Subject: Benchtop screwdriving robot for our hire fleet

Hello,

We hire out assembly equipment to small electronics firms. Many ask for a benchtop robot that drives small screws by itself. A unit runs two shifts for some weeks, then goes by van to the next firm, so operators and handling will be rough. We would take 300 a year at up to €15,000 each.

The first job is an aluminium strip, 170 x 30 x 4 mm, with eight M2.5 threads in a row at 18 mm. It takes M2.5 x 5 cross-recess screws at 0.4 N m, and we need 30 a minute. Later jobs will have screws anywhere in an area of 280 x 180 mm, from 20 to 80 mm above the table. The bit must repeat within 0.05 mm. The table must carry 10 kg, and any driving head 5 kg of tooling.

Each unit gets two screw presenters from our stock:
- 120 wide, 185 long, 136 high; pickup 155 from the back, 8 off centre, 68 up
- 116 wide, 172 long, 142 high; pickup 145 from the back, 2 off centre, 77 up

The machine must fit in a 1,000 mm cube, mains lead and air hose apart, and weigh no more than 100 kg. It gets 220 V, at most 1.5 kW, and air at 0.5 MPa. The emergency stop must cut drive power (EN 60204-1, category 0). Nothing may drop when it does, and restarting must need a separate reset.

Our depot must be able to grease the axes without disturbing the heads' alignment.

A small machine builder will make it. Tooling may cost €25,000 in all, and there are no fitters to scrape or shim machines into line.

Regards,
Fleet purchasing

# The design

## What 30 screws a minute asks for

An M2.5 x 5 screw takes eleven turns: 0.66 s at 1,000 rpm. Lowering and raising the bit takes 0.44 s at 350 mm/s. The longest run, from the left pickup to the strip's far hole, is 323 mm: 0.75 s at 500 mm/s and 5 m/s².

One head also has to pick and return. That makes 3.0 s, or 20 screws a minute. With two heads, one drives while the other fetches. A screw then takes 0.75 + 0.44 + 0.66 = 1.85 s, or 32 a minute.

## Layout

| Choice | Kept | Rejected |
|---|---|---|
| Front-to-back travel | Table moves 400 mm; 15.6 kg loaded | Moving bridge: about 42 kg with both heads loaded, and a drive on each side |
| Two heads | Both on one beam and one pair of rails | A beam each: a second set of rails, and two lines of pickup |
| Drive | Ball screws, 10 mm lead | Belt at 60 mm a turn, ungeared: the 0.64 N m motor gives 67 N where a loaded head's 11.4 kg needs 204 N to stop. Linear motors: magnet tracks on five axes don't suit €15,000 |
| Frame | Aluminium extrusions, about 18 kg | Iron castings with the same walls: 48 kg, taking 85 kg to 115 kg |

The X screws lie 32 mm apart and their nut brackets are 30 wide, so the brackets pass with 2 mm between them. Each nut sits inboard of its carriage, which lets the carriage run out over its motor.

The left head travels from y = -262 to 68 and the right from -90 to 240. The right stroke lies 22 mm further in because the taller presenter's hopper stands 15 mm above the raised nozzle.

## Motors sized by stopping, not by starting

A sensor trips 1 mm past each X and Y stroke, and the bumper stands 7 mm further on. Stopping from 500 mm/s in 7 mm needs 0.5² / (2 x 0.007) = 17.9 m/s². Moving masses are estimates.

| Axis | Needed | Rated thrust (0.9 x 2π x torque / lead) |
|---|---|---|
| Y | 15.6 kg plus 10.7 kg for the screw's inertia: 470 N | 400 W, 1.27 N m: 718 N |
| X1, X2 | 11.4 + 2.9 kg: 256 N | 200 W, 0.64 N m: 362 N |
| Z1, Z2 | 7.1 kg lifted at 5 m/s²: 105 N | 100 W, 0.32 N m: 181 N |

The next smaller motor would give Y 362 N and X 181 N, too little at rated torque. The motors' own inertia comes on top, and their peak torque is there for it. Y's is limited in its servo drive to 1,000 N of thrust, which leaves 530 N for it. Its full 2,150 N, pushing against the tail bumper, would bend the bearing retainer at about 300 MPa, past yield; 1,000 N brings 140 MPa.

No axis has a reducer. A disc coupling joins motor and screw, a preloaded angular contact pair takes the thrust, and the far bearing floats. A loaded head weighs 112 N and, with its tooling centred on the bit, hangs about 120 mm ahead of the beam's rail seats. Over the 110 mm rail gauge that is 122 N a rail, shared by two blocks.

## Holding and driving a small screw

The bought driver gives 0.4 N m rated and 0.6 N m at most. It floats 15 mm on two 8 mm rods under two springs of 0.83 N/mm. They press with 10 N at rest and 35 N at full travel, so the bit follows the screw down without the Z axis matching its pitch.

Vacuum holds the screw in a sprung brass nozzle. At 0.6 bar it pulls the 7 mm nozzle inward with 38.5 mm² x 0.06 = 2.3 N. The spring's preload is 7.8 mm x 0.46 N/mm = 3.6 N, so the nozzle stays out.

The strip lies in a nest under a swinging lid. Two air cylinders shuttle the nest 20 mm between stop collars.

## Straight without scraping

Each bed's rail seats, rail shoulder, drive floor and the drive's dowel holes are milled in one set-up. The first rail is pushed against the shoulder. Motor pilot and bearing seat are bored together in one housing. Dowels place the housings, beam, uprights and head plates; the second of each pair is a diamond pin, so hole spacing may scatter.

| Pieces | Material | Process and what it asks |
|---|---|---|
| Base sides, beds, uprights, beam, Z bodies, covers of Y and Z | 6063-T6 | Extruded, seven dies; screw ports and T-slots come with the section |
| Housings, brackets, carriages, plates, table, nest | 6061-T6 | Milled; seats bored with the face that locates them |
| Deck, end and knob bars, fences, push lugs | 6061-T6 | Sawn flat bar |
| Deck, nose, beam covers, rear box | DC01 steel | Laser cut, bent, powder coated |
| Bottom panel | Galvanised DX51D | Laser cut, bent |
| Bearing retainers | S235 steel | Laser cut, zinc |
| Lid, flags, cylinder brackets | 304 stainless | Laser cut; flags and brackets bent |
| Nozzle; its cap | Brass; 303 stainless | Turned |

At 300 a year the dies pay, and sheet work needs none. Servos, screws, rails, bearings, drivers, pneumatics and the controls except the I/O board are bought.

## Leads, air and the stop

A 22 mm loom climbs from the base to a box behind the beam. Two cable chains carry the heads' leads on from there. Driver leads and vacuum tubes arch over the Z motors with slack for the Z stroke.

The stop button opens a safety relay. It drops two contactors in series, the Z brakes' supply and the fixture valve, which vents both cylinders. The machine can't restart until the reset key is pressed. A loaded slide needs 7.1 x 9.81 x 0.01 / 2π = 0.11 N m to hold it; the brake gives 0.32.

## Assembly and service

1. Build the Y axis on its bed, then put the base round it.
2. Fit the electrics and close the deck. Add table, fixture and presenters.
3. Build the beam with both X drives on a bench, set its dowels into the left upright, and add the right upright.
4. Build each head on its carriage, then add the chains.

The beam cover parts in the middle, where its slots are open. With both heads run to one side, the other half comes off for greasing once its chain's foot is unscrewed, and the heads stay bolted. The worn nozzle comes out by unscrewing its cap.

Each presenter mount slides along a T-slot to bring its pickup onto the bits' line.

## Check against the brief

| Target | Verdict |
|---|---|
| 30 screws a minute | To be tested without strip changes: 32 at the farthest hole, before settling and vacuum delays. Missed with them: eight screws at 1.85 s leave 16 - 14.8 = 1.2 s for a change by hand, and nearer holes add only a second or two. Does your 30 count them? If so, the machine needs two loose trays of eight strips before release, one loaded outside the guard while the other is worked; a swap then has 8 x 1.2 = 9.6 s, which must be tried |
| 0.4 N m | Met: 0.4 N m rated, 0.6 N m at most |
| 280 x 180 mm, 20 to 80 mm up | Met: 317 x 210 mm, from 13 to about 95 mm |
| 0.05 mm | To be tested |
| 10 kg table, 5 kg a head | Met for drives and brakes by the sums above; stiffness to be tested |
| Both presenters | Met: a mount for each, with pickups at y = -260 and 229, within the heads' travel |
| 1,000 mm cube | To be shown with the guard; without it 888 wide, about 830 deep and 880 high, over screws, loom and cable arches |
| 100 kg | Estimated at 85 kg without the guard; to be weighed |
| 1.5 kW | To be tested: 1,000 W servos + 120 W drivers + 150 W supply, at an assumed 85 %, is 1,494 W with everything at rated load, which leaves no margin |
| Stop, no drop, reset | Circuit and Z brakes provide them; to be tested |
| Greasing | Met for X, where the heads' bars park at least 37 mm past the seam; to be tested for Y and Z, which are reached through the gaps beside their covers |
| €15,000; €25,000 tooling | Not costed: parts and the seven dies must be quoted before release; extrusions, ball screws and catalogue drivers serve the first, having no moulds or press tools the second |
| Two shifts, vans, rough hands | Life not shown: it has to be worked out for screws, guides and bushes. Missed for the van: X and Y run free, so each needs a transport lock |
| No scraping or shims | Second rail seats and drive floors are toleranced to 0.03 mm; squareness of the built axes is to be tested |
| Air at 0.5 MPa | Gives each cylinder 201 mm² x 0.5 = 100 N; the ejectors' vacuum is to be tested |

Weak spots, accepted unless called open:

- Both heads reach only a strip 158 mm wide. Outside it one head works alone, at about 20 a minute.
- The table's front 13 mm is out of reach.
- X and Y have no brakes. After an emergency stop they may coast into their bumpers, Y with ½ x 26 x 0.5² = 3.3 J plus its rotor's and coupling's share. This stays open until the guard keeps hands out.
- A full-speed hit of about 950 N on an X tail block, or a drive pushing there at its 1,090 N peak, pulls each foot screw with 5 to 6 kN, which may exceed its preload. Open: the X block needs a foot like Y's, kept clear of the limit sensor. Screws 22 mm in would take 1,090 x 66 / 22 / 2 = 1.6 kN each. This needs a test.
- The coasting table hits its tail block harder. Scaled from the X hit's 1.8 J and 12 mm bumper, it brings 950 x √(3.3 / 1.8) x 16 / 12 = 1,715 N, 68 mm above the bed's floor. Two screws 6 mm from the block's outer edge, as on X, would take nearly 10 kN each, too much for an M5. So the Y block's foot runs 16 mm in under its bumper, where two more screws stand 22 mm from that edge. Even alone they take only 1,715 x 68 / 22 / 2 = 2.7 kN each. Rotor and coupling add to both hits and must be worked in from the motors' data. Open until then; the block must still be tested with that hit.

Another I don't accept:

- The need for a guard round the heads is missed. The machine must bring its own, interlocked and locked until X and Y have coasted to rest, before anything is released for building; its fit in the cube, its weight within the 15 kg left and the time it adds to each change of strip or tray have to be worked out.

The model still lacks the guard, the two loose trays, the transport locks and the X tail blocks' feet.

design.py (build123d, millimetres) builds the pieces and their assembly, and ends with product, the parts list, where each made piece names the folder of its shop programs. Its other words: bodies: what moves as one, the first standing still; joins: how the copies of a body hold; joints: a tree, each at 0 in the pose drawn; stops: copies that meet at the end of a range; loops: pins that close a linkage; couples: gears, screws, belts and cables; springs: their two ends; cables: drawn only; order: each copy with the way it comes from, and how far; show: about six seconds of the product at work; carries: the load of its use; yearly: how many are made in a year; spec: the ratings, loads, sizes and flows of such a product; drives: what moves each axis; tools: tool points with their payload; tolerances: datums, sizes and fits that matter, by piece. Part 1 of 5:

FILE: design.py
"""Desktop screwdriving robot: one table (Y), two carriages (X1, X2) and two heads (Z1, Z2), all on ball screws.

+x is the machine's front and +y the operator's right. The front faces of the uprights lie at x = 0.
"""
import math
from contextlib import contextmanager
from functools import partial
from itertools import groupby

from build123d import *


# ---------------------------------------------------------------- ways and places
PX, NX, PY, NY, PZ, NZ = (1, 0, 0), (-1, 0, 0), (0, 1, 0), (0, -1, 0), (0, 0, 1), (0, 0, -1)
SIDES = (-1, 1)
HALF_TURN, OVER = Rot(0, 0, 180), Rot(0, 180, 0)


def seat(origin, z, x=None):
    """A place from its origin and the ways of its z and x."""
    return Plane(origin, x_dir=x or (PY if abs(z[0]) > 0.1 else PX), z_dir=z).location


def spots(way, xs, ys, zs):
    """A grid of places on a face that looks toward way."""
    xs, ys, zs = ([v] if isinstance(v, (int, float)) else v for v in (xs, ys, zs))
    return [seat((x, y, z), way) for x in xs for y in ys for z in zs]


def pair(half, middle=0):
    return middle - half, middle + half


def row(count, pitch, middle=0):
    return [middle + (k - (count - 1) / 2) * pitch for k in range(count)]


def ring(diameter, angles, z=0):
    return [Rot(0, 0, angle) * Pos(diameter / 2, 0, z) for angle in angles]


def on(place, pattern):
    """A piece's pattern, where that piece is fitted."""
    return [place * spot for spot in pattern]


def seen_from(place, pattern):
    """A pattern in the coordinates of the piece that is fitted at place."""
    return on(place.inverse(), pattern)


def below(pattern, depth):
    return [spot * Pos(0, 0, -depth) for spot in pattern]


def facing(pattern):
    """A pattern as the piece that lies against it has it."""
    return [spot * OVER for spot in pattern]


# ---------------------------------------------------------------- standard sizes
PITCH = {2.5: 0.45, 3: 0.5, 4: 0.7, 5: 0.8, 6: 1.0, 8: 1.25}
CLEARANCE = {3: 3.4, 4: 4.5, 5: 5.5, 6: 6.6}  # ISO 273, medium
COUNTERBORE = {3: (6.5, 3.5), 4: (8, 4.5), 5: (9.5, 5.5), 6: (11, 6.3)}  # for ISO 4762
CLINCH = {3: (4.2, 6.3, 1.5), 4: (5.4, 7.9, 2)}  # self-clinching nuts: shank, body, height
LEAD_IN, FINE_PITCH, EARTH_STUD_D = 0.5, 1, 4
DIAMOND_PLAY, DIAMOND_PRESS = 0.04, 0.025  # a diamond pin's head, and its s6 shank, in H7 holes
SEAT_STOCK = 0.6  # on the extrusions, wherever a rail or a bearing block is seated

# ---------------------------------------------------------------- base
BASE_W, BASE_L, BASE_H, BASE_Z = 744, 662, 110, 20
BASE_REAR = -96
BASE_FRONT, BASE_MID, DECK = BASE_REAR + BASE_L, BASE_REAR + BASE_L / 2, BASE_Z + BASE_H
SHEET, HEAVY_SHEET, CROSS_T = 1.5, 2, 10
SIDE_W, SIDE_SLOTS, TOP_SLOT = 20, (20, 95), 10
SIDE_PORT_IN, SIDE_PORTS = 11, (40, 72)
SLOT_MOUTH, SLOT_W, SLOT_LIP, SLOT_DEPTH = 6.4, 11.4, 2, 7  # for M6 T-nuts
DECK_GAP, DECK_SEAM, DECK_FLANGE = 58, 110, 18
NOSE_TOP, NOSE_L, NOSE_DROP, NOSE_CHIN, SOCKET_FACE = 14, 52, 24, 68, 41
NOSE_ANGLE = math.degrees(math.atan2(NOSE_DROP, NOSE_L - NOSE_TOP))
NOSE_W, NOSE_END_GAP = BASE_W - 2 * HEAVY_SHEET, 0.2
STOP_Y, START_Y, BUTTON_HOLE = 268, 219, 22.3  # IEC 60947-5-1 panel holes
STOP_DEPTH = 45
SOCKET_Z, DSUB_Y, KEY_YS, ROCKER_Y = 18, -238, (-160, -60), 245

SIDE_AT = [Pos(BASE_MID, -BASE_W / 2, BASE_Z), Pos(BASE_MID, BASE_W / 2, BASE_Z) * HALF_TURN]
FRONT_AT, REAR_AT = seat((BASE_FRONT, 0, BASE_Z), PX, PY), seat((BASE_REAR, 0, BASE_Z), NX, NY)
FLOOR_AT, DECK_AT, NOSE_AT = Pos(BASE_MID, 0, BASE_Z), Pos(BASE_MID, 0, DECK), Pos(BASE_FRONT, 0, DECK)
SLOPE = Pos((NOSE_TOP + NOSE_L) / 2, 0, -NOSE_DROP / 2) * Rot(0, NOSE_ANGLE, 0)
BUTTONS = on(SLOPE, spots(PZ, 0, (STOP_Y, START_Y), 0))
DSUB, KEY_1, KEY_2, ROCKER = spots(PX, BASE_L / 2 + SOCKET_FACE, (DSUB_Y, *KEY_YS, ROCKER_Y), SOCKET_Z)
DSUB_SCREWS, DSUB_CUT_OUT = spots(PZ, pair(12.5), 0, 1), (20.5, 11.4)  # DE-9, IEC 60807-3
FEET = spots(NZ, pair(290), 42, 0)
FLOOR_SCREWS = spots(NZ, row(4, 160), 36, -HEAVY_SHEET)
SIDE_SCREWS = spots(PZ, pair(BASE_W / 2 - SIDE_PORT_IN), SIDE_PORTS, CROSS_T)
DECK_BAR_SIZE = (BASE_L, 16, 20)
DECK_BAR_SCREWS = spots(PZ, pair(DECK_SEAM), BASE_H - SHEET - DECK_BAR_SIZE[2] / 2, CROSS_T)
CROSS_FLOOR_SCREWS = spots(NY, pair(80), -HEAVY_SHEET, CROSS_T / 2)
HATCH_SCREWS = spots(PZ, pair(40), (30, 84), CROSS_T + SHEET)
STRIP_HOLES, PANEL_HOLES, DECK_HOLE_DOWN = (73, 94), (140, 310), 11
DECK_SCREWS = spots(PZ, [s * y for s in SIDES for y in STRIP_HOLES + PANEL_HOLES], BASE_H - DECK_HOLE_DOWN, CROSS_T)
CAP_POST_SCREWS = spots(NY, CROSS_T / 2, 0, (-24, -82))
CAP_TAB_SCREWS = on(SLOPE, spots(NY, pair(12), 0, -7))

# ---------------------------------------------------------------- electrics and air
SERVO_DRIVES = spots(PZ, row(5, 125, 10), -232, 0)
DRIVER_BOXES = [Pos(x, 225, 0) * HALF_TURN for x in (-8, 68)]
SUPPLY, CONTROLLER = Pos(-100, 220, 0) * HALF_TURN, Pos(160, 220, 0) * HALF_TURN
DIN_RAIL, BOARD = Pos(-225, 220, 0), Pos(270, 215, 8) * Rot(0, 0, 90)
SERVO_DRIVE_SIZE, SUPPLY_SIZE, DRIVER_BOX_SIZE, CONTROLLER_SIZE = (118, 140, 42), (97, 159, 30), (64, 130, 46), (96, 150, 32)
EAR_T, EAR_L = 2, 12
DIN_SCREWS = spots(PZ, 0, pair(82), 1)
BOARD_L, BOARD_W, BOARD_T = 170, 90, 1.6
BOARD_SCREWS = spots(PZ, pair(BOARD_L / 2 - 5), pair(BOARD_W / 2 - 5), BOARD_T) + [Pos(3, -29, BOARD_T), Pos(35, 36, BOARD_T)]
BOARD_PLUGS = {"supply": (-78, 27), "fan": (-78, 5), "y home": (-78, -5.5), "y limit": (-78, -17), "presenter 1": (-78, -28.5),
               "home": (-64, -37), "start": (-53, -37), "driver 1": (-40, -37), "driver 2": (-25, -37), "fixture": (-7, -37), "safety": (12, -37), "bridge": (44, -37),
               "presenter 2": (78, -20), "ribbon": (0, 36)}
FAN, INLET, TRUNK, REGULATOR, FIXTURE_VALVE = Pos(235, 58, 0), Pos(-290, 70, CROSS_T), Pos(-195, 60, CROSS_T), Pos(-119, 68, CROSS_T), Pos(120, 50, CROSS_T)
GLANDS = spots(PZ, (335, 165, -335), 22, CROSS_T)
FAN_SCREWS, INLET_SCREWS = spots(NZ, pair(25), pair(25), -15), spots(PZ, pair(20), 0, 3)  # 60 mm fan; IEC 60320 C14
AIR_SCREWS, BREAKER, BREAKER_SCREWS = spots(PZ, pair(26), 0, 2), Pos(-285, 30, CROSS_T), spots(PZ, pair(23.5), 0, 2)
DUCT_AT, DUCT_SIZE, MAINS_WAY, MAINS_WAY_D = Pos(250, 336, BASE_Z + 8), (520, 25, 25), Pos(336, 19, CROSS_T), 18
LOOM_D, LOOM_THREAD, POWER_LEAD_D, ENCODER_LEAD_D, LEAD_PLUG_L = 22, 32, 5.5, 4, 35
FLOOR_EARTH, REAR_EARTH, FRONT_EARTH = Pos(-285, 245, 0), seat((-245, 45, 0), NZ), seat((325, 58, 0), NZ)
DECK_EARTH, NOSE_EARTH = seat((SHEET - BASE_L / 2, 235, -DECK_HOLE_DOWN), PX), Pos(NOSE_L - 7.7, 150, SHEET - NOSE_CHIN)

# ---------------------------------------------------------------- ball screw drives
# A drive's own frame: z along the screw toward the motor, 0 at the fixed bearing's outer face, y away from the bed.
LEAD, AXIS_H = 10, 39
SCREW = {  # fixed bearing and tail bearing (bore, outside, width), drive end, nut (body, flange, flats, bolt circle, bolt, angle)
    12: dict(fixed=(8, 22, 14), tail=(6, 19, 6), end=6, nut=(24, 40, 30, 32, 4, 30)),
    16: dict(fixed=(12, 28, 16), tail=(10, 26, 8), end=10, nut=(28, 48, 40, 38, 5, 45)),
}
NUT_BODY_L, NUT_FLANGE_T, LOCK_NUT_T, SCREW_END, COUPLING_FROM = 32, 10, 8, 26, 13
BEARING_PROUD, RETAINER_T = 0.4, 5
HOUSING_W, HOUSING_TOP, HOUSING_FLOOR, HOUSING_WALL, MOTOR_FACE, MOTOR_WALL = 60, 30, -21, 22, 62, 10
TAIL_T, BUMPER_L, OVERRUN, SENSOR_TRIP = 12, 16, 8, 1  # past each end of a stroke: first the sensor, then room to brake, then the bumper
BUMPERS = {12: (12, 19, 27), 16: (16, 22, 29)}  # for each screw: diameter, and height over the axis on the housing and on the tail block
NUT_HOME = HOUSING_WALL + BUMPER_L + OVERRUN
MOTOR_L = {400: 91, 200: 73, 100: 108}
MOTOR_OUTLET, MOTOR_WAY_D = 45, 25
MOTOR_WAY = seat((0, -AXIS_H, MOTOR_FACE + MOTOR_OUTLET), PY)
RETAINER_SCREWS = spots(PZ, pair(20), 0, RETAINER_T)
MOTOR_SCREWS, SMALL_MOTOR_SCREWS = ring(70, (45, 135, 225, 315), 7), ring(46, (45, 225), 5)  # 60 and 40 mm servo flanges
BED_FLOOR_T, HOUSING_FEET = 6, (-12, 40)
HOUSING_SCREWS, HOUSING_PINS = spots(NY, pair(20), -AXIS_H - BED_FLOOR_T, HOUSING_FEET), spots(NY, 0, -AXIS_H, HOUSING_FEET)
TAIL_SCREWS, TAIL_PINS = spots(NY, pair(9), -AXIS_H - BED_FLOOR_T, -TAIL_T / 2), spots(NY, 0, -AXIS_H, -TAIL_T / 2)
TAIL_FOOT_L, TAIL_FOOT_H, TAIL_FOOT_SCREWS = 16, 16, spots(NY, pair(9), -AXIS_H - BED_FLOOR_T, 10)  # under the Y tail block's bumper
SENSOR_SCREWS, SENSOR_EYE, SENSOR_WAY, SENSOR_WAY_D = spots(PZ, pair(3.5), 0, 4), 9, Pos(0, 33, 0), 14
FLAG_L = 20
FLAG_SCREWS = spots(NY, 10, -20 - SHEET, pair(5))
RAIL_W, RAIL_H, RAIL_PITCH, RAIL_WEB = 15, 12.5, 60, 7  # 15 mm profile rail
BLOCK_W, BLOCK_L, BLOCK_H, BLOCK_HOLES = 34, 56.8, 24, 26
SMALL_RAIL_W, SMALL_RAIL_H, SMALL_RAIL_PITCH, SMALL_RAIL_WEB = 12, 8, 25, 3.5  # 12 mm profile rail
SMALL_BLOCK_W, SMALL_BLOCK_L, SMALL_BLOCK_H, SMALL_BLOCK_HOLES = 27, 45.4, 13, 20

# ---------------------------------------------------------------- Y axis and table
TABLE_X, Y_HOME, Y_STROKE = 200, -20, 400
TABLE_L, TABLE_W, TABLE_T, TABLE_TOP = 330, 210, 10, 166
BED_TOP, BED_W, BED_H, BED_CHANNEL = 107, 128, 71, 63
BED_PORT_Y, BED_PORT_ZS = 57, (-64, -14)
Y_RAIL_GAUGE, Y_RAIL_L, Y_RAIL_MID = 79, 600, -26
Y_BLOCKS, Y_NUT_FROM, Y_NUT_L, SADDLE_W, PLATE_T = (-29, 86), 116, 30, 120, 8
CHEEK_L = 116
CHEEK_H = TABLE_TOP - TABLE_T - BED_TOP - BLOCK_H
Y_COVER_W, Y_COVER_TOP, Y_COVER_SKIRT, Y_END_T, Y_END_H = 114, 152, 11, 3, 40
Y_TAIL = NUT_HOME + Y_STROKE + Y_NUT_L + OVERRUN + BUMPER_L
Y_THRUST_LIMIT = 1000  # newtons, set in the Y servo drive: the motor's full peak would bend the bearing retainer
BED_AT, SADDLE_AT, TABLE_AT = Pos(BASE_MID, 0, BED_TOP), Pos(TABLE_X, 0, BED_TOP + BLOCK_H), Pos(TABLE_X, 0, TABLE_TOP)
Y_AXIS_Z = BED_TOP - BED_H + BED_FLOOR_T + AXIS_H
Y_DRIVE = seat((Y_HOME + Y_NUT_FROM - NUT_HOME, 0, Y_AXIS_Z), NX, NY)
Y_TAIL_FOOT_SCREWS = on(Y_DRIVE * Pos(0, 0, -Y_TAIL), TAIL_FOOT_SCREWS)
Y_NUT_AT = seat((TABLE_X + Y_NUT_FROM + Y_NUT_L / 2, 0, Y_AXIS_Z), NX, NY)
Y_FLAG = Pos(0, 0, 5)
Y_FLAG_HOME = Y_FLAG.position.Z - NUT_HOME - Y_NUT_L / 2
Y_RAILS = spots(PZ, Y_RAIL_MID, pair(Y_RAIL_GAUGE / 2), 0)
BED_SCREWS = spots(PZ, pair(BED_PORT_Y), [BED_TOP - BASE_Z + z for z in BED_PORT_ZS], CROSS_T)
SADDLE_BLOCKS = spots(PZ, Y_BLOCKS, pair(Y_RAIL_GAUGE / 2), -BLOCK_H)
Y_NUT_SCREWS = spots(PZ, pair(8, Y_NUT_FROM + Y_NUT_L / 2), pair(13), PLATE_T)
CHEEKS = [Pos(0, -SADDLE_W / 2, 0), Pos(0, SADDLE_W / 2, 0) * HALF_TURN]
CHEEK_SCREWS = spots(NY, pair(29), -PLATE_T, PLATE_T / 2)
CHEEK_PINS = spots(NY, pair(52), 0, PLATE_T / 2)
TABLE_SCREWS = spots(PZ, pair(48), -PLATE_T / 2, CHEEK_H + TABLE_T)
Y_ENDS = [seat((BASE_FRONT - Y_END_T, 0, Y_COVER_TOP), PX, PY), seat((BASE_REAR + Y_END_T, 0, Y_COVER_TOP), NX, NY)]
Y_COVER_PORT = (46, -6)
Y_COVER_SCREWS = spots(PZ, pair(Y_COVER_PORT[0]), Y_COVER_PORT[1], Y_END_T)
Y_END_SCREWS = spots(PZ, pair(40), 98, CROSS_T)

# ---------------------------------------------------------------- fixture
POST_X, POST_Y, POST_SIZE, POST_FOOT, ROD_Z, GUIDE_ROD_D = 81, 86, (18, 16, 44), (38, 6), 28, 8
NEST_SIZE, NEST_Z, SHUTTLE_X, SHUTTLE_STROKE = (78, 220, 8), 46, 5, 20  # the shuttle stands on its front stop, where the screws are driven
WORK_SIZE, WORK_HOLES, TIP_EDGE = (30, 170, 4), row(8, 18), 67
BALL_BUSH_D, BALL_BUSH_L, COLLAR_L = 15, 24, 8  # LM8UU; DIN 705 A8
BUSH_X, BUSH_BLOCK_T, LUG_SIZE = 31, 15.2, (10, 44, 18)
COLLAR_XS = (BALL_BUSH_L / 2 - BUSH_X + COLLAR_L / 2, BUSH_X - BALL_BUSH_L / 2 - SHUTTLE_STROKE - COLLAR_L / 2)
PIVOT_Y, PIVOT_D, PIVOT_L, LID_W, LID_T, LID_GAP, LID_SWING, WAVE_GAP = 100, 8, 48, 40, 2, 2.5, 120, 0.7
LID_STOP_R, LID_STOP_ANGLE, LID_GROOVE_W, LID_GROOVE_DEPTH = 11, 150, 4, 4.5
LID_STOP = on(Pos(0, -PIVOT_Y, 0), ring(2 * LID_STOP_R, [LID_STOP_ANGLE], LID_T))
LID_GROOVE = (LID_STOP_ANGLE - LID_SWING + 2.5, LID_STOP_ANGLE - 2.5)
LID_PADS = spots(PZ, pair(11.5), 0, 0)
HOSE_CLIP, HOSE_CLIP_SCREW = Pos(-52, -111, 0), Pos(0, 15, SHEET)
FIXTURE_BASE_SIZE = (124, 140, 12)
NEST_AT = TABLE_AT * Pos(SHUTTLE_X, 0, NEST_Z)
POSTS, BUSH_BLOCKS, LUGS = spots(PZ, pair(POST_X, SHUTTLE_X), pair(POST_Y), 0), spots(PZ, pair(BUSH_X), pair(POST_Y), 0), spots(PZ, pair(BUSH_X), 0, 0)
POST_SCREWS, POST_CLAMP = spots(PZ, 0, pair(15), POST_FOOT[1]), spots(NY, 0, -POST_SIZE[1] / 2, 38)
BUSH_BLOCK_SCREWS, LUG_SCREWS = spots(PZ, 0, pair(14), NEST_SIZE[2]), spots(PZ, 0, pair(17), NEST_SIZE[2])
FIXTURE_BASE_SCREWS = spots(PZ, pair(50), pair(37.5), FIXTURE_BASE_SIZE[2])
# Each cylinder has a stroke of 25, and its piston stays 2.5 short of either end.
CYLINDER_Z, CYLINDER_L, CYLINDER_BRACKET_T, ROD_OUT, JOINT_L, ROD_IN_JOINT = 37, 72, 3, 30.5, 21.5, 5
CYLINDER_X = SHUTTLE_STROKE / 2 + BUSH_X + LUG_SIZE[0] / 2 + JOINT_L - ROD_IN_JOINT + ROD_OUT - CYLINDER_BRACKET_T
CYLINDER_BRACKETS = [Pos(SHUTTLE_X - SHUTTLE_STROKE / 2, 0, 0) * turn * Pos(CYLINDER_X, 0, 0) for turn in (Pos(), HALF_TURN)]
CYLINDER_BRACKET_SCREWS = spots(PZ, (16, 36), pair(15), CYLINDER_BRACKET_T)
CYLINDER, CYLINDER_PORTS = seat((CYLINDER_BRACKET_T, 0, CYLINDER_Z), PX), (7, CYLINDER_L - 7)
REED_SWITCH = Pos(0, 0, CYLINDER_L - 21)

# ---------------------------------------------------------------- bridge and X axes
UPRIGHT_D, UPRIGHT_T, UPRIGHT_WALL, UPRIGHT_INNER_WALL = 96, 30, 4, 5.5
UPRIGHT_BOLTS, UPRIGHT_GROOVES, UPRIGHT_PORT = (-82, -14), (-87, -77, -41, -13), 5.5
BEAM_TOP, BEAM_H = 570, 152
BEAM_Z, UPRIGHT_H = BEAM_TOP - SHEET - BEAM_H / 2, BEAM_TOP - SHEET - BASE_Z
BRIDGE_W = BASE_W + 2 * UPRIGHT_T
BEAM_FACE, BEAM_D, BEAM_CHANNEL = -37, 72, 94
BEAM_PORTS = [(68, -33), (52, -33), (-52, -33), (-68, -45)]
X_RAIL_GAUGE, X_RAIL_L, X_LANE, X_BLOCK_Y, CARRIAGE_SIZE = 110, 700, 16, 29.5, (116, 148)
X_STROKE, X_NUT_END, X_NUT_L = 330, 188, 30
X_HOMES = (262, 240)  # the right head meets its sensor and its bumper short of the right presenter's hopper
HEAD_YS = (-91, 61)
COVER_H, SLOT_L, SLOT_H, BAR_ZS = 155, 614, 14, (54, -35.5)
BOX_D, BOX_TRUNK_Y, BOX_WAY_D, BOX_WAY_X = 44, 250, 26, 19.5
BOX_WAYS = spots(PZ, BOX_WAY_X, pair(18), 0) + spots(NZ, BOX_WAY_X, (BOX_TRUNK_Y, BOX_TRUNK_Y + 36), -COVER_H - 0.5)
X_TAIL = NUT_HOME + X_STROKE + X_NUT_L + OVERRUN + BUMPER_L
X_FLAG_HOME = -NUT_HOME - X_NUT_L / 2
BEAM_AT = seat((BEAM_FACE, 0, BEAM_Z), PX, PY)
X_AXIS_DOWN = BEAM_D - BED_FLOOR_T - AXIS_H
X_DRIVES = [turn * seat((-X_NUT_END - NUT_HOME, X_LANE, -X_AXIS_DOWN), NX, NY) for turn in (Pos(), HALF_TURN)]
X_RAILS = spots(PZ, 0, pair(X_RAIL_GAUGE / 2), 0)
X_NUTS = [turn * seat((home - X_NUT_END + X_NUT_L / 2, X_LANE, -BLOCK_H - X_AXIS_DOWN), NX, NY) for turn, home in zip((Pos(), HALF_TURN), X_HOMES)]
X_NUT_SCREWS = spots(PY, 0, X_AXIS_DOWN + BLOCK_H + PLATE_T, (42, 68))
CARRIAGE_BLOCKS = spots(PZ, pair(X_BLOCK_Y), pair(X_RAIL_GAUGE / 2), -BLOCK_H)
CARRIAGE_BUMPERS = spots(PX, CARRIAGE_SIZE[0] / 2, pair(36), PLATE_T / 2)
BEAM_PINS = [spots((s, 0, 0), s * BASE_W / 2, pair(60), -4) for s in SIDES]
FOOT_PINS = [[seat((x, s * BASE_W / 2, BASE_Z + z), (0, s, 0)) for x, z in zip((-60, -12), SIDE_PORTS)] for s in SIDES]
LOOM_CLAMP, LOOM_CLAMP_SCREWS = seat((BOX_TRUNK_Y, -57, -BEAM_D), NZ), spots(PZ, pair(22), 0, SHEET)
BEAM_EARTH, BOX_EARTH = seat((22, -20, -BEAM_D), NZ), seat((SHEET, -30, -125), PX)
UPRIGHT_AT = [Pos(0, s * BRIDGE_W / 2, BASE_Z) for s in SIDES]
SPARE_HOLES = [(-70, 505), (-70, 486), (-16, 405)]
COVER_AT, UNDER_AT, BOX_AT = Pos(0, 0, BEAM_TOP), Pos(0, 0, BEAM_Z - BEAM_H / 2), Pos(-UPRIGHT_D - 0.5 - BOX_D, 0, BEAM_TOP)
COVER_SCREW_DOWN = -145.5
COVER_END_SCREWS = spots(PX, SHEET, pair(385), COVER_SCREW_DOWN)
COVER_LIP_SCREWS = spots(PX, SHEET, pair(193) + pair(10), COVER_SCREW_DOWN)
SPLICE_AT, SPLICE_SCREWS = seat((0, 0, BEAM_Z + sum(BAR_ZS) / 2), PX), spots(PZ, pair(10), pair(11), SHEET)
COVER_TOP_SCREWS = spots(PZ, (UPRIGHT_PORT - UPRIGHT_D, -UPRIGHT_PORT), pair(BRIDGE_W / 2 - UPRIGHT_PORT), 0)
UNDER_T = 3
UNDER_SCREWS = spots(NZ, -54, row(3, 300), -UNDER_T)
BOX_POST_L = 30
BOX_POSTS = spots(NZ, row(3, 350), pair(61), -BEAM_D)
JUNCTION = seat((90, -20, -BEAM_D), NZ, PY)
JUNCTION_SIZE = (30, 90, 20)
CHAIN_X, CHAIN_W, CHAIN_H, CHAIN_R, CHAIN_PITCH = -68, 48, 20, 44, 26
CHAIN_FIXED_Y, CHAIN_LINKS, CHAIN_PIN_Z, CHAIN_BENDS = 49, 17, 10.5, (-2, 36)
CHAIN_AT = [Pos(CHAIN_X, -CHAIN_FIXED_Y, BEAM_TOP) * HALF_TURN, Pos(CHAIN_X, CHAIN_FIXED_Y, BEAM_TOP)]  # y runs outward
CHAIN_FOOT_SCREWS = spots(PZ, pair(12), -18, 3)
CHAIN_SCREWS = seen_from(COVER_AT, [place * spot for place in CHAIN_AT for spot in CHAIN_FOOT_SCREWS])

# ---------------------------------------------------------------- heads
BAR_SIZE, HEAD_PLATE_W, HEAD_PLATE_T, HEAD_PLATE_Z = (62, 12, 28), 68, 10, (-85.5, 105.5)
Z_BACK, Z_FOOT, Z_BODY_W, Z_BODY_D, Z_BODY_L, Z_FLOOR_T = 33, 376, 60, 33, 266, 6
Z_AXIS, Z_STROKE, Z_WALL, Z_MOTOR_FACE, Z_BACK_WALL = 35, 100, 28, 56, 10
Z_FRONT, Z_TOP_FRONT, Z_END_T = 17, 23, 9
Z_RAIL_L, Z_RAIL_MID, Z_BLOCKS = 205, 104.5, (-45.5, -91)
SLIDER_L, WING_L, WING_TOP, Z_COVER_W, Z_COVER_T = 106, 86, 21, 38, 3
Z_BUMPER_L = 13
SLIDER_DOWN = Z_WALL + Z_BUMPER_L + 1
SLIDE_W, SLIDE_L, TOOL_FROM, TOOL_L, FLOAT_W = 62, 130, 49, 198, 92
BIT_OUT, ROD_Y, BRACKET_T, BRACKET_D, FLOAT_GAP = 27, 38, 10, 41, 65
FLOAT_STROKE, CUSHION_T, HOLDER_T, NECK_D = 15, 4, 10, 22
ROD_SEAT, BUSH_FLOOR, SEAT_WASHER_T = 6, 1.5, 1.6
FLOAT_ROD_L, BUSH_TOP = FLOAT_GAP + 2 * ROD_SEAT - 1, BUSH_FLOOR + BALL_BUSH_L - HOLDER_T
FLOAT_SPRING = dict(wire=1.0, outer=13, active_coils=7, free_length=40, fitted_length=FLOAT_GAP - CUSHION_T - HOLDER_T - BUSH_TOP - SEAT_WASHER_T)
SUCTION_DOWN, SUCTION_D, SUCTION_L, SUCTION_ROOM, PORT_Z, PORT_FLAT = 35, 30, 44, 16, 11, 14
CAP_D, CAP_L, NOZZLE_D, NOZZLE_OUT, NOZZLE_STROKE = 19, 16, 7, 15, 6
NOZZLE_SEAT, NOZZLE_FLANGE_T, WASHER_T = -6, 2, 0.8
# Its preload of 3.6 N holds the nozzle out against the 2.3 N of a full vacuum.
NOZZLE_SPRING = dict(wire=0.6, outer=8, active_coils=7, free_length=27, fitted_length=SUCTION_ROOM - WASHER_T - NOZZLE_SEAT - NOZZLE_FLANGE_T)
SHELF_L, SHELF_T, SHELF_TOP = 81, 10, 16
# A head's own frame is that of its Z drive; its y is the machine's front.
HEAD_AT = [seat((Z_BACK + Z_AXIS, y, Z_FOOT + Z_BODY_L), PZ, NY) for y in HEAD_YS]
CARRIAGE_AT = [BEAM_AT * Pos(y, 0, BLOCK_H) for y in HEAD_YS]
HEAD_PLATE = Pos(0, 0, PLATE_T + BAR_SIZE[2])
BAR_HOLES = pair(26)
BAR_SCREWS = spots(PZ, BAR_HOLES, BAR_ZS, HEAD_PLATE_T)
BAR_PINS = spots(PZ, 0, BAR_ZS, 0)
# A sensor behind the left head reads a flag on the right one, and stops both at this distance, before their bumpers meet
HEAD_GAP, GAP_SENSOR, GAP_FLAG = 146, seat((26, 92, 0), NZ, NY), seat((-26, 92, 0), NX, NZ)
Z_BODY, Z_END, SLIDER = Pos(0, -Z_AXIS, -Z_BODY_L), Pos(0, 0, -Z_BODY_L), Pos(0, 0, -SLIDER_DOWN)
Z_BODY_SCREWS = spots(PY, pair(15), Z_FLOOR_T, (50, 205))
Z_BODY_PINS, Z_HOUSING_PINS, Z_END_PINS = spots(PY, -13, Z_FLOOR_T, (65, 190)), spots(NY, pair(24), Z_FLOOR_T - Z_AXIS, -14.5), spots(NZ, pair(25), 4.5, 0)
Z_RAIL = seat((0, Z_FLOOR_T, Z_RAIL_MID), PY, PZ)
Z_HOUSING_SCREWS = spots(NY, pair(14), -Z_AXIS, (-21, -8))
Z_PORT = (25, 13)
Z_END_SCREWS = spots(NZ, pair(Z_PORT[0]), Z_PORT[1] - Z_AXIS, -Z_END_T)
Z_COVER = Pos(0, Z_FRONT, 0)
Z_COVER_SCREWS = spots(PY, pair(14), Z_COVER_T, (-Z_BODY_L - Z_END_T / 2, -12))
Z_SENSOR, Z_FLAG = seat((Z_BODY_W / 2, 0, -23), PX, PY), Pos(Z_BODY_W / 2, 0, -18)
Z_FLAG_SCREWS = spots(PX, SHEET, (8.5, 15), 0)
Z_SIDE_SCREWS = [seat((Z_BODY_W / 2, y, z), PX) for y, z in ((-17, -7), (-14, -22))]
Z_BUMPER, Z_FOOT_BUMPER = (-25, 10), (-19, -3)
Z_NUT = Rot(0, 0, 90)
SLIDER_BLOCKS = [seat((0, Z_FLOOR_T - Z_AXIS, z), PY, PZ) for z in Z_BLOCKS]
SLIDE, TOOL = Pos(0, WING_TOP, 0), Pos(0, PLATE_T, -TOOL_FROM)
SLIDE_SCREWS, TOOL_SCREWS = spots(PY, pair(25), PLATE_T, (-8, -79)), spots(PY, pair(22), PLATE_T, (-19, -66))
SLIDE_PINS = spots(PY, pair(25), 0, -58)
FLOAT_BRACKETS = [Pos(0, PLATE_T + BIT_OUT, -TOOL_L), Pos(0, PLATE_T + BIT_OUT, 2 * BRACKET_T + FLOAT_GAP - TOOL_L) * OVER]
FLOAT_BRACKET_SCREWS = spots(NY, pair(33), -BIT_OUT - PLATE_T, BRACKET_T / 2)
FLOAT_BRACKET_PINS = spots(NY, pair(41.5), -BIT_OUT - PLATE_T, BRACKET_T / 2)
HOLDER = FLOAT_BRACKETS[0] * Pos(0, 0, BRACKET_T + CUSHION_T + HOLDER_T)
FLOAT_STOP = on(HOLDER, spots(NY, 0, -BIT_OUT - PLATE_T, FLOAT_STROKE + 2.5))
CLAMP_LUG, CLAMP_FRONT, SLIT_W = 15, 25, 1.5
CLAMP_SCREW = spots(PX, CLAMP_LUG, 19.5, -HOLDER_T / 2)
SHELF = Pos(0, Z_FLOOR_T - Z_AXIS, SHELF_TOP)
SHELF_SCREWS = spots(PY, pair(13), Z_BACK_WALL, -SHELF_T / 2)
CHAIN_END, EJECTOR = seat((0, CHAIN_X - Z_BACK - Z_FLOOR_T, 0), PZ, PY), Pos(0, -36, 0)
SHELF_WAY, SHELF_WAY_D, HEAD_EARTH = Pos(14, -57, 0), 10, seat((22, Z_FLOOR_T - Z_AXIS, 31), NY)
CHAIN_END_SCREWS, EJECTOR_SCREWS = spots(PZ, CHAIN_W / 2 + 12, pair(15), 3), spots(PZ, pair(23), 0, 3)
SIDE_PLATE_Y, SIDE_PLATE_ZS = Z_FLOOR_T - Z_AXIS + Z_BACK_WALL / 2, (20, 42)

# ---------------------------------------------------------------- presenters and pendant
MOUNT_T = 10
# A presenter's own frame: origin under the middle of its back, y toward the table.
LEFT_PRESENTER = dict(width=120, length=185, height=136, hopper=121, nose=68, pick=(-8, 155))
RIGHT_PRESENTER = dict(width=116, length=172, height=142, hopper=114, nose=77, pick=(-2, 145))
RIGHT_PRESENTER["display"] = seat((-34, RIGHT_PRESENTER["hopper"], 113), PY, NX)
BIT_X = Z_BACK + Z_AXIS + WING_TOP + 2 * PLATE_T + BIT_OUT  # both pick points lie on the line that the bits travel
LEFT_AT = Pos(BIT_X - LEFT_PRESENTER["pick"][0], -415, DECK + MOUNT_T)
RIGHT_AT = Pos(BIT_X + RIGHT_PRESENTER["pick"][0], 374, DECK + MOUNT_T) * HALF_TURN
FENCE_SIZE, END_BAR_SIZE, KNOB_BAR_SIZE, PUSH_BLOCK_SIZE = (176, 12, 20), (80, 10, 18), (116, 12, 30), (50, 16, 18)
LEFT_FENCE = Pos(66, 88, 0) * Rot(0, 0, 90)
RIGHT_FENCE, KNOB_BAR = Pos(64, 85, 0) * Rot(0, 0, 90), Pos(-82, 83, 0) * Rot(0, 0, 90)
END_BARS, PUSH_BLOCK = [Pos(28, -30, 0), Pos(8, 190, 0)], Pos(40, -8, 0)
SIDE_BAR, RIGHT_END_BAR = Pos(-66, 125, 0) * Rot(0, 0, -90), Pos(15, -5, 0)
FENCE_SCREWS, END_BAR_SCREWS = spots(PZ, row(3, 76), 0, FENCE_SIZE[2]), spots(PZ, pair(17), 0, END_BAR_SIZE[2])
KNOB_BAR_SCREWS, KNOBS = spots(PZ, pair(50), 0, KNOB_BAR_SIZE[2]), spots(PY, pair(30), KNOB_BAR_SIZE[1] / 2, 19)
SPARE_JACK, JACK = spots(NY, pair(27), -END_BAR_SIZE[1] / 2, 9)
# The screws lie beside the presenters: eased, they let a mount slide along its T-slot until the pick point is under the nozzle
MOUNT_SCREWS = [spots(PZ, xs, s * (BASE_W / 2 - TOP_SLOT), DECK + MOUNT_T) for s, xs in zip(SIDES, ((72, 223), (50, 215)))]
FENCE_GRIP, JACK_REACH, PAD_D, PAD_L, PAD_REACH = 13, 22, 20, 12, 30
PENDANT_AT, PENDANT_H = Pos(339, -303, DECK) * Rot(0, 0, -1.5), 31

# ---------------------------------------------------------------- features
CUT = Mode.SUBTRACT
UP, DOWN = (Align.CENTER, Align.CENTER, Align.MIN), (Align.CENTER, Align.CENTER, Align.MAX)


def block(xs, ys, zs, mode=Mode.ADD):
    with Locations((min(xs), min(ys), min(zs))):
        Box(*(abs(b - a) for a, b in (xs, ys, zs)), align=Align.MIN, mode=mode)


def bar(size):
    Box(*size, align=UP)


def barrel(diameter, z0, z1, at=Pos(), mode=Mode.ADD):
    with Locations(at * Pos(0, 0, z0)):
        Cylinder(diameter / 2, z1 - z0, align=UP, mode=mode)


def outline(corners):
    """A sketch through corners (u, v), or (u, v, radius) where they are rounded."""
    turning = sum(a[0] * b[1] - b[0] * a[1] for a, b in zip(corners, corners[1:] + corners[:1]))
    with BuildSketch() as sketch:
        Polygon(*[c[:2] for c in (corners if turning > 0 else corners[::-1])], align=None)
        for u, v, radius in (c for c in corners if len(c) == 3 and c[2]):
            fillet(sketch.vertices().sort_by_distance((u, v, 0))[0], radius)
    return sketch.sketch


def mirrored(corners):
    """The corners of a right half, then those of the left."""
    return corners + [(-c[0], *c[1:]) for c in corners[::-1]]


def frame(us, vs, radius=0):
    return [(us[0], vs[0], radius), (us[1], vs[0], radius), (us[1], vs[1], radius), (us[0], vs[1], radius)]


def prism(section, axis, start, end, mode=Mode.ADD):
    """Extrudes a sketch or corners along X (drawn in y, z), Y (x, z) or Z (x, y)."""
    plane, way = {"X": (Plane.YZ.offset(start), PX), "Y": (Plane.XZ.offset(-start), PY), "Z": (Plane.XY.offset(start), PZ)}[axis]
    extrude(plane * (outline(section) if isinstance(section, list) else section), end - start, dir=way, mode=mode)


def turned(corners, mode=Mode.ADD):
    """Revolves corners (diameter, z) about Z."""
    revolve(Plane.XZ * outline([(c[0] / 2, *c[1:]) for c in corners]), Axis.Z, mode=mode)


def folded(line, t):
    """The section of sheet that lies to the left of line, bent at an inside radius of one thickness."""
    points = [Vector(*p) for p in line]
    ways = [(b - a).normalized() for a, b in zip(points, points[1:])]
    near, far = [], []
    for p, a, b in zip(points, ways[:1] + ways, ways + ways[-1:]):
        turn = round(a.cross(b).Z, 6)
        q = p + Vector(-a.Y - b.Y, a.X + b.X) * (t / (1 + a.dot(b)))
        near.append((p.X, p.Y, 0 if not turn else 2 * t if turn > 0 else t))
        far.append((q.X, q.Y, 0 if not turn else t if turn > 0 else 2 * t))
    return near + far[::-1]


def drill(pattern, diameter, depth):
    with Locations(*pattern):
        Cylinder(diameter / 2, depth, align=DOWN, mode=CUT)


def sink(pattern, diameter, size=LEAD_IN):
    with Locations(*pattern):
        Cone(diameter / 2, diameter / 2 + size, size, align=DOWN, mode=CUT)


def bore(pattern, diameter, depth):
    """An H7 seat with its lead-in."""
    drill(pattern, diameter, depth)
    sink(pattern, diameter)


def bore_through(pattern, diameter, thickness):
    bore(pattern, diameter, thickness)
    sink(facing(below(pattern, thickness)), diameter)


def clear(pattern, thread, depth):
    drill(pattern, CLEARANCE[thread], depth)


def counterbore(pattern, thread, depth, head_depth=None):
    clear(pattern, thread, depth)
    drill(pattern, COUNTERBORE[thread][0], head_depth or COUNTERBORE[thread][1])


def sunk(pattern, thread):
    """Where the heads bear in counterbores."""
    return below(pattern, COUNTERBORE[thread][1])


def tap_through(pattern, thread, depth):
    drill(pattern, thread, depth)


def tap(pattern, thread, depth):
    """Blind threads, drilled three pitches deeper."""
    drill(pattern, thread, depth)
    drill(pattern, thread - PITCH[thread], depth + 3 * PITCH[thread])


def clinch_holes(pattern, thread, t):
    drill(pattern, CLINCH[thread][0], t)


def rail_shoulder(edge, floor):
    """The rib of an extrusion against which its first rail is set."""
    return outline(frame((edge, edge + 3), (floor, floor + 2)))


def with_stock(section, seats):
    """A bed as it is extruded. Its seats ((from, to), level) are milled in one set-up; the first ends at the rail's shoulder."""
    (_, edge), floor = seats[0]
    with BuildSketch() as raw:
        add(section)
        for us, level in seats:
            add(outline(frame(us, (level, level + SEAT_STOCK))))
        add(rail_shoulder(edge - SEAT_STOCK, floor))
    return raw.sketch


def screw_port(u, v, thread, toward, reach):
    """An extruded port at the tap's core size, open by 60 degrees."""
    with BuildSketch() as port:
        Circle(round(thread - PITCH[thread], 1) / 2)
        add(outline([(0, 0), *[(reach, s * reach * math.tan(math.pi / 6)) for s in SIDES]]))
    return Pos(u, v) * Rot(0, 0, toward) * port.sketch


def rail_screws(length, pitch=RAIL_PITCH, web=RAIL_WEB):
    return spots(PZ, row(int((length - 20) // pitch) + 1, pitch), 0, web)


def block_screws(blocks, height=BLOCK_H + PLATE_T, holes=BLOCK_HOLES):
    return [place * spot for place in blocks for spot in spots(PZ, pair(holes / 2), pair(holes / 2), height)]


def nut_screws(size):
    """On the outer face of a ball nut's flange."""
    circle, angle = SCREW[size]["nut"][3::2]
    return ring(circle, (90 - angle, 90 + angle, 270 - angle, 270 + angle), NUT_FLANGE_T)


def sensor_places(stroke, flag_home):
    """Home and limit sensor on the floor of a bed, in the drive's frame. The flag's edge trips each just past the stroke's end."""
    beyond = FLAG_L / 2 + SENSOR_TRIP + SENSOR_EYE
    return [seat((0, -AXIS_H, flag_home + beyond), PY, PX), seat((0, -AXIS_H, flag_home - stroke - beyond), PY, NX)]


def drive_holes(drive, stroke, flag_home, tail):
    """What one ball screw drive needs in the floor of its bed."""
    clear(on(drive, HOUSING_SCREWS + on(Pos(0, 0, -tail), TAIL_SCREWS)), 5, BED_FLOOR_T)
    bore(facing(on(drive, HOUSING_PINS + on(Pos(0, 0, -tail), TAIL_PINS))), 5, BED_FLOOR_T)
    drill([drive * MOTOR_WAY], MOTOR_WAY_D, BED_FLOOR_T)
    for sensor in on(drive, sensor_places(stroke, flag_home)):
        tap_through(below(on(sensor, SENSOR_SCREWS), 4), 3, BED_FLOOR_T)
        drill([sensor * SENSOR_WAY], SENSOR_WAY_D, BED_FLOOR_T)


# ---------------------------------------------------------------- base
def base_side_section():
    """Three T-slots, two screw ports, a ledge for the deck and a flange for the feet."""
    t_slot = outline(mirrored([(SLOT_MOUTH / 2, 1), (SLOT_MOUTH / 2, -SLOT_LIP), (SLOT_W / 2, -SLOT_LIP), (SLOT_W / 2, -SLOT_DEPTH)]))
    ledge = BASE_H - SHEET
    with BuildSketch() as section:
        add(outline([(0, 0, 1), (50, 0), (50, 8, 1), (SIDE_W, 8, 2), (SIDE_W, ledge - 4, 1), (32, ledge - 4, 1), (32, ledge),
                     (SIDE_W, ledge), (SIDE_W, BASE_H), (0, BASE_H, 1.5)]))
        with Locations(Pos(TOP_SLOT, BASE_H), *[Pos(0, z) * Rot(0, 0, 90) for z in SIDE_SLOTS]):
            add(t_slot, mode=CUT)
        for cell in ([(3, 3), (17, 3), (17, 34.5), (3, 34.5), (3, 28.5), (10, 28.5), (10, 11.5), (3, 11.5)], frame((3, 17), (45.5, 66.5)),
                     [(3, 77.5), (17, 77.5), (17, 100), (10, 100), (10, 86.5), (3, 86.5)]):
            add(outline([(*c[:2], 1) for c in cell]), mode=CUT)
        for z, toward in zip(SIDE_PORTS, (90, -90)):
            add(screw_port(SIDE_PORT_IN, z, 6, toward, 6), mode=CUT)
    return section.sketch


def make_left_base_side():
    with BuildPart() as side:
        prism(base_side_section(), "X", *pair(BASE_L / 2))
        for s in SIDES:
            tap_through(spots((s, 0, 0), s * BASE_L / 2, SIDE_PORT_IN, SIDE_PORTS), 6, 17)
        tap_through(FEET, 8, 8)
        tap_through(below(FLOOR_SCREWS, HEAVY_SHEET), 4, 8)
        bore(seen_from(SIDE_AT[0], FOOT_PINS[0]), 5, 6)
    return side.part


def make_right_base_side():
    with BuildPart() as side:
        add(make_left_base_side().mirror(Plane.YZ))
    return side.part


def cross_plate(width):
    block(pair(width / 2), (0, BASE_H - SHEET), (0, CROSS_T))
    drill(SIDE_SCREWS + BED_SCREWS, 7, CROSS_T)
    drill(DECK_SCREWS + Y_END_SCREWS, 3.8, CROSS_T)
    clear(DECK_BAR_SCREWS, 5, CROSS_T)
    tap(below(CROSS_FLOOR_SCREWS, HEAVY_SHEET), 4, 9.5)


def make_front_plate():
    with BuildPart() as plate:
        cross_plate(NOSE_W)
        prism(frame((-290, -90), (12, 84), 10), "Z", 0, CROSS_T, CUT)
        left, right = pair(30, STOP_Y)  # the right window rises behind the stop button's contacts
        prism([(90, 12, 10), (right, 12, 10), (right, 99, 7), (left, 99, 7), (left, 84, 7), (90, 84, 10)], "Z", 0, CROSS_T, CUT)
        drill([MAINS_WAY], MAINS_WAY_D, CROSS_T)
        tap_through([FRONT_EARTH], 4, CROSS_T)
        for s in SIDES:
            tap(seen_from(FRONT_AT, below(cap_screws(s, CAP_POST_SCREWS), HEAVY_SHEET)), 4, 8)
    return plate.part


def make_rear_plate():
    with BuildPart() as plate:
        cross_plate(BASE_W)
        prism(frame(pair(33), (21, 93), 7), "Z", 0, CROSS_T, CUT)  # the Y servo comes out here
        tap_through(below(HATCH_SCREWS, SHEET) + [REAR_EARTH], 4, CROSS_T)
        for v, half in zip(row(5, 11), (16, 25, 27, 25, 16)):
            prism(FAN * outline(frame(pair(half), pair(3.5, v), 3.4)), "Z", 0, CROSS_T, CUT)
        tap_through(below(on(FAN, FAN_SCREWS), 15), 4, CROSS_T)
        prism(INLET * outline(frame(pair(15), pair(11), 3.4)), "Z", 0, -CROSS_T, CUT)
        tap_through(below(on(INLET, INLET_SCREWS), 3), 3, CROSS_T)
        prism(BREAKER * outline(frame(pair(19), pair(12), 3.4)), "Z", 0, -CROSS_T, CUT)
        tap_through(below(on(BREAKER, BREAKER_SCREWS), 2), 3, CROSS_T)
        tap_through(GLANDS, 12, CROSS_T)  # M12 x 1.5
        tap_through([TRUNK], LOOM_THREAD, CROSS_T)  # M32 x 1.5
        tap_through(below(on(REGULATOR, AIR_SCREWS) + on(FIXTURE_VALVE, AIR_SCREWS), 2), 4, CROSS_T)
    return plate.part


def make_motor_hatch():
    with BuildPart() as hatch:
        prism(frame(pair(47), (17, 94.5), 3), "Z", 0, SHEET)
        drill(below(HATCH_SCREWS, CROSS_T), 4.8, SHEET)
    return hatch.part


def make_deck_bar():
    """Carries the seam between deck strip and deck panel."""
    with BuildPart() as beam:
        bar(DECK_BAR_SIZE)
        for s in SIDES:
            tap(spots((s, 0, 0), s * BASE_L / 2, 0, DECK_BAR_SIZE[2] / 2), 5, 11.5)
    return beam.part


def ear_screws(size):
    return spots(PZ, 0, pair(size[1] / 2 + EAR_L / 2), EAR_T)


UNIT_SCREWS = [place * spot for places, size in ((SERVO_DRIVES, SERVO_DRIVE_SIZE), (DRIVER_BOXES, DRIVER_BOX_SIZE), ([SUPPLY], SUPPLY_SIZE),
                                                 ([CONTROLLER], CONTROLLER_SIZE)) for place in places for spot in ear_screws(size)]
FLOOR_NUTS = below(UNIT_SCREWS, EAR_T) + below(on(DIN_RAIL, DIN_SCREWS), 1)


def make_bottom_panel():
    """Carries the electrics; its front flange takes the pendant socket, two keys and the mains switch."""
    face = BASE_L / 2 + SOCKET_FACE
    with BuildPart() as panel:
        prism(folded([(-BASE_L / 2 - CROSS_T - 2, -HEAVY_SHEET), (face, -HEAVY_SHEET), (face, BASE_H - NOSE_CHIN - 0.5)], HEAVY_SHEET), "Y", *pair(NOSE_W / 2 - 0.5))
        for side in seen_from(FLOOR_AT, SIDE_AT):
            drill(on(side, FLOOR_SCREWS), 5.3, HEAVY_SHEET)
            drill(below(on(side, FEET), -HEAVY_SHEET), 10, HEAVY_SHEET)
        for plate in seen_from(FLOOR_AT, [FRONT_AT, REAR_AT]):
            drill(on(plate, CROSS_FLOOR_SCREWS), 5.3, HEAVY_SHEET)
        drill([FLOOR_EARTH], EARTH_STUD_D, HEAVY_SHEET)
        clinch_holes(FLOOR_NUTS, 4, HEAVY_SHEET)
        clinch_holes(below(on(BOARD, BOARD_SCREWS), BOARD_T + 8), 3, HEAVY_SHEET)
        for x in row(8, 10, 270):  # air inlet
            prism(frame(pair(2, x), (75, 125), 1.9), "Z", -HEAVY_SHEET, 0, CUT)
        drill([KEY_1, KEY_2], 12.3, HEAVY_SHEET)
        extrude(DSUB * outline(frame(pair(14.2), pair(1.6), 1.5)), -HEAVY_SHEET, mode=CUT)  # the jack posts' holes open into the cut-out
        for place, size in ((DSUB, DSUB_CUT_OUT), (ROCKER, (27.4, 13.4))):
            with Locations(place):
                Box(*size, HEAVY_SHEET, align=DOWN, mode=CUT)
    return panel.part


def deck_nuts(holes):
    return [spot for s in SIDES for spot in spots((s, 0, 0), s * BASE_L / 2, holes, -DECK_HOLE_DOWN)]


def deck(edges, flange, holes):
    """A deck sheet; the flange at each end is screwed to a cross plate."""
    half = BASE_L / 2
    prism(folded([(half, -DECK_FLANGE), (half, 0), (-half, 0), (-half, -DECK_FLANGE)], SHEET), "Y", *flange)
    block(pair(half - 2 * SHEET - 1), edges, (-SHEET, 0))
    clinch_holes(deck_nuts(holes), 3, SHEET)


def make_deck_panel():
    edge = BASE_W / 2 - SIDE_W - 0.5
    with BuildPart() as panel:
        deck((DECK_SEAM + 0.5, edge), (DECK_SEAM + DECK_BAR_SIZE[1] / 2 + 1, edge - 14), PANEL_HOLES)
        drill([DECK_EARTH], EARTH_STUD_D, SHEET)
    return panel.part


def make_deck_strip():
    with BuildPart() as strip:
        deck((DECK_GAP, DECK_SEAM), (BED_W / 2 + 2, DECK_SEAM - DECK_BAR_SIZE[1] / 2 - 1), STRIP_HOLES)
    return strip.part


def cap_screws(side, pattern):
    """Screws of the left (-1) or right (1) end cap, on its outer face."""
    return on(NOSE_AT * Pos(0, side * BASE_W / 2, 0), [spot * OVER if side > 0 else spot for spot in pattern])


NOSE_NUTS = [spot for s in SIDES for spot in seen_from(NOSE_AT, below(cap_screws(s, CAP_TAB_SCREWS), HEAVY_SHEET))]

def make_front_panel():
    half, tab = NOSE_W / 2, 17.5
    with BuildPart() as panel:
        prism(folded([(SOCKET_FACE - 2, -NOSE_CHIN), (NOSE_L, -NOSE_CHIN), (NOSE_L, -NOSE_DROP), (NOSE_TOP, 0), (0.3, 0)], SHEET), "Y", *pair(half - NOSE_END_GAP))
        for s in SIDES:  # a tab at each end, between two reliefs
            with Locations(SLOPE * Pos(0, s * half, 0)):
                Box(2 * tab + 4, 10, 2 * SHEET, mode=CUT)
        tabs = outline(folded([(half, -13), (half, 0), (-half, 0), (-half, -13)], SHEET))
        extrude(SLOPE * (Plane.YZ * tabs), tab, both=True)
        drill(BUTTONS, BUTTON_HOLE, SHEET)
        drill([NOSE_EARTH], EARTH_STUD_D, SHEET)
        clinch_holes(NOSE_NUTS, 3, SHEET)
    return panel.part


def make_end_cap():
    foot = -BASE_H - HEAVY_SHEET
    with BuildPart() as cap:
        prism([(0, 0), (NOSE_TOP, 0, 3), (NOSE_L, -NOSE_DROP, 3), (NOSE_L, -NOSE_CHIN, 3), (SOCKET_FACE, -NOSE_CHIN, 1), (SOCKET_FACE, foot, 4), (0, foot)], "Y", 0, HEAVY_SHEET)
        clear(CAP_POST_SCREWS, 4, HEAVY_SHEET)
        drill(CAP_TAB_SCREWS, 3.8, HEAVY_SHEET)
    return cap.part


def make_io_board():
    with BuildPart() as board:
        bar((BOARD_L, BOARD_W, BOARD_T))
        drill(BOARD_SCREWS, 3.2, BOARD_T)
    return board.part


# ---------------------------------------------------------------- ball screw drives
def fixed_seat(size, wall):
    """The seat of an angular contact pair, and its retainer's threads."""
    outside, width = SCREW[size]["fixed"][1:]
    bore([Pos(0, 0, -BEARING_PROUD)], outside, width - BEARING_PROUD)
    drill([Pos()], outside - 4, wall)
    backs = [spot * OVER for spot in below(RETAINER_SCREWS, RETAINER_T + wall)]
    tap_through(backs, 4, wall)
    clear(backs, 4, wall - 11)


def drive_housing(size):
    """Motor pilot and fixed bearing are bored in line; the coupling lies open between them."""
    with BuildPart() as housing:
        block(pair(HOUSING_W / 2), (-AXIS_H, HOUSING_TOP), (-HOUSING_WALL, MOTOR_FACE))
        block(pair(HOUSING_W / 2), (HOUSING_FLOOR, HOUSING_TOP), (-BEARING_PROUD, MOTOR_FACE - MOTOR_WALL), CUT)
        fixed_seat(size, HOUSING_WALL)
        bore([Pos(0, 0, MOTOR_FACE)], 50, 4)  # 60 mm servo pilot
        drill([Pos(0, 0, MOTOR_FACE)], 48, MOTOR_WALL)
        tap_through(below(on(Pos(0, 0, MOTOR_FACE), MOTOR_SCREWS[:2]), 7), 5, MOTOR_WALL)
        tap(below(on(Pos(0, 0, MOTOR_FACE), MOTOR_SCREWS[2:]), 7), 5, 11)
        tap(below(HOUSING_SCREWS, BED_FLOOR_T), 5, 11.5)
        bore(HOUSING_PINS, 5, 11)
        tap(spots(NZ, 0, BUMPERS[size][1], -HOUSING_WALL), 4, 8)
    return housing.part


def make_y_housing():
    return drive_housing(16)


def make_x_housing():
    return drive_housing(12)


def retainer(size):
    outside = SCREW[size]["fixed"][1]
    with BuildPart() as plate:
        prism(mirrored([(8, -outside / 2 - 3, 8), (26, -6, 4), (26, 6, 4), (8, outside / 2 + 3, 8)]), "Z", 0, RETAINER_T)
        drill([Pos(0, 0, RETAINER_T)], outside - 4, RETAINER_T)
        clear(RETAINER_SCREWS, 4, RETAINER_T)
    return plate.part


def make_large_retainer():
    return retainer(16)


def make_small_retainer():
    return retainer(12)


def tail_seat(size, thickness):
    """The tail bearing floats: its seat is 1 deeper than the ring is wide."""
    outside, width = SCREW[size]["tail"][1:]
    bore([Pos()], outside, width + 1)
    drill([Pos()], outside - 4, thickness)


def tail_block(size, width):
    bumper_d, _, bumper_up = BUMPERS[size]
    with BuildPart() as tail:
        block(pair(width / 2), (-AXIS_H, bumper_up + bumper_d / 2), (-TAIL_T, 0))
        tail_seat(size, TAIL_T)
        tap(below(TAIL_SCREWS, BED_FLOOR_T), 5, 11.5)
        bore(TAIL_PINS, 5, 11)
        tap_through(spots(PZ, 0, bumper_up, 0), 4, TAIL_T)
    return tail.part


def make_y_tail_block():
    """Its foot reaches in under the bumper, so that the table's hit doesn't lever it off the bed."""
    top = TAIL_FOOT_H - AXIS_H
    with BuildPart() as tail:
        add(tail_block(16, 40))
        prism([(-AXIS_H, -2), (top + 4, -2), (top + 4, 0), (top, 0, 3), (top, TAIL_FOOT_L), (-AXIS_H, TAIL_FOOT_L)], "X", -20, 20)
        tap(below(TAIL_FOOT_SCREWS, BED_FLOOR_T), 5, 11.5)
    return tail.part


def make_x_tail_block():
    return tail_block(12, 28)


def nut_seat(size, length):
    """The bore for a ball nut whose flange looks away from the motor."""
    flange = Pos(0, 0, -length / 2) * OVER
    bore([flange], SCREW[size]["nut"][0], length)
    tap(below(on(flange, nut_screws(size)), NUT_FLANGE_T), SCREW[size]["nut"][4], 9)


def make_y_nut_bracket():
    top = BED_TOP + BLOCK_H - Y_AXIS_Z
    with BuildPart() as bracket:
        block(pair(21), (-20, top), pair(Y_NUT_L / 2))
        nut_seat(16, Y_NUT_L)
        tap(seen_from(Y_NUT_AT, below(on(SADDLE_AT, Y_NUT_SCREWS), PLATE_T)), 5, 11)
        tap(below(on(Y_FLAG, FLAG_SCREWS), SHEET), 3, 4.5)
    return bracket.part


def make_x_nut_bracket():
    """Holds the nut inboard of its carriage, so that the carriage can run out over the motor."""
    top = X_AXIS_DOWN + BLOCK_H
    with BuildPart() as bracket:
        prism([(-20, -15), (top - 3, -15), (top - 3, 24, 9), (top, 30), (top, 78), (top - 19, 78), (top - 19, 15, 6.5), (-20, 15)], "X", -15, 15)
        nut_seat(12, X_NUT_L)
        tap(below(X_NUT_SCREWS, PLATE_T), 5, 11)
        tap(below(FLAG_SCREWS, SHEET), 3, 4.5)
    return bracket.part


def make_flag():
    """Its blade runs through the forks of the photo sensors."""
    with BuildPart() as flag:
        prism(folded([(15, -20), (-SHEET / 2, -20), (-SHEET / 2, -31.5)], SHEET), "Z", *pair(FLAG_L / 2))
        clear(FLAG_SCREWS, 3, SHEET)
    return flag.part


# ---------------------------------------------------------------- Y axis and table
Y_BED_SEATS = [((BED_CHANNEL / 2, (Y_RAIL_GAUGE + RAIL_W) / 2), 0), ((-(Y_RAIL_GAUGE + RAIL_W) / 2 - 1, -BED_CHANNEL / 2), 0), (pair(BED_CHANNEL / 2 - 1.2), BED_FLOOR_T - BED_H)]


def y_bed_section():
    half, inner, floor, ledge = BED_W / 2, BED_CHANNEL / 2, BED_FLOOR_T - BED_H, DECK - SHEET - BED_TOP
    cell = [(inner + 3.5, 4 - BED_H), (51, 4 - BED_H), (51, 13 - BED_H), (half - 3.5, 13 - BED_H), (half - 3.5, -20), (51, -20), (51, -8), (inner + 3.5, -8)]
    with BuildSketch() as section:
        add(outline(mirrored([(half, -BED_H, 1), (half, ledge), (half - 5, ledge), (half - 5, 0, 1), (inner, 0), (inner, floor, 1)])))
        for s in SIDES:
            add(outline([(s * y, z, 1.5) for y, z in cell]), mode=CUT)
            for z, toward in zip(BED_PORT_ZS, (70, 90)):
                add(screw_port(s * BED_PORT_Y, z, 6, 90 + s * toward, 8.5), mode=CUT)
        add(rail_shoulder((Y_RAIL_GAUGE + RAIL_W) / 2, 0))
    return section.sketch
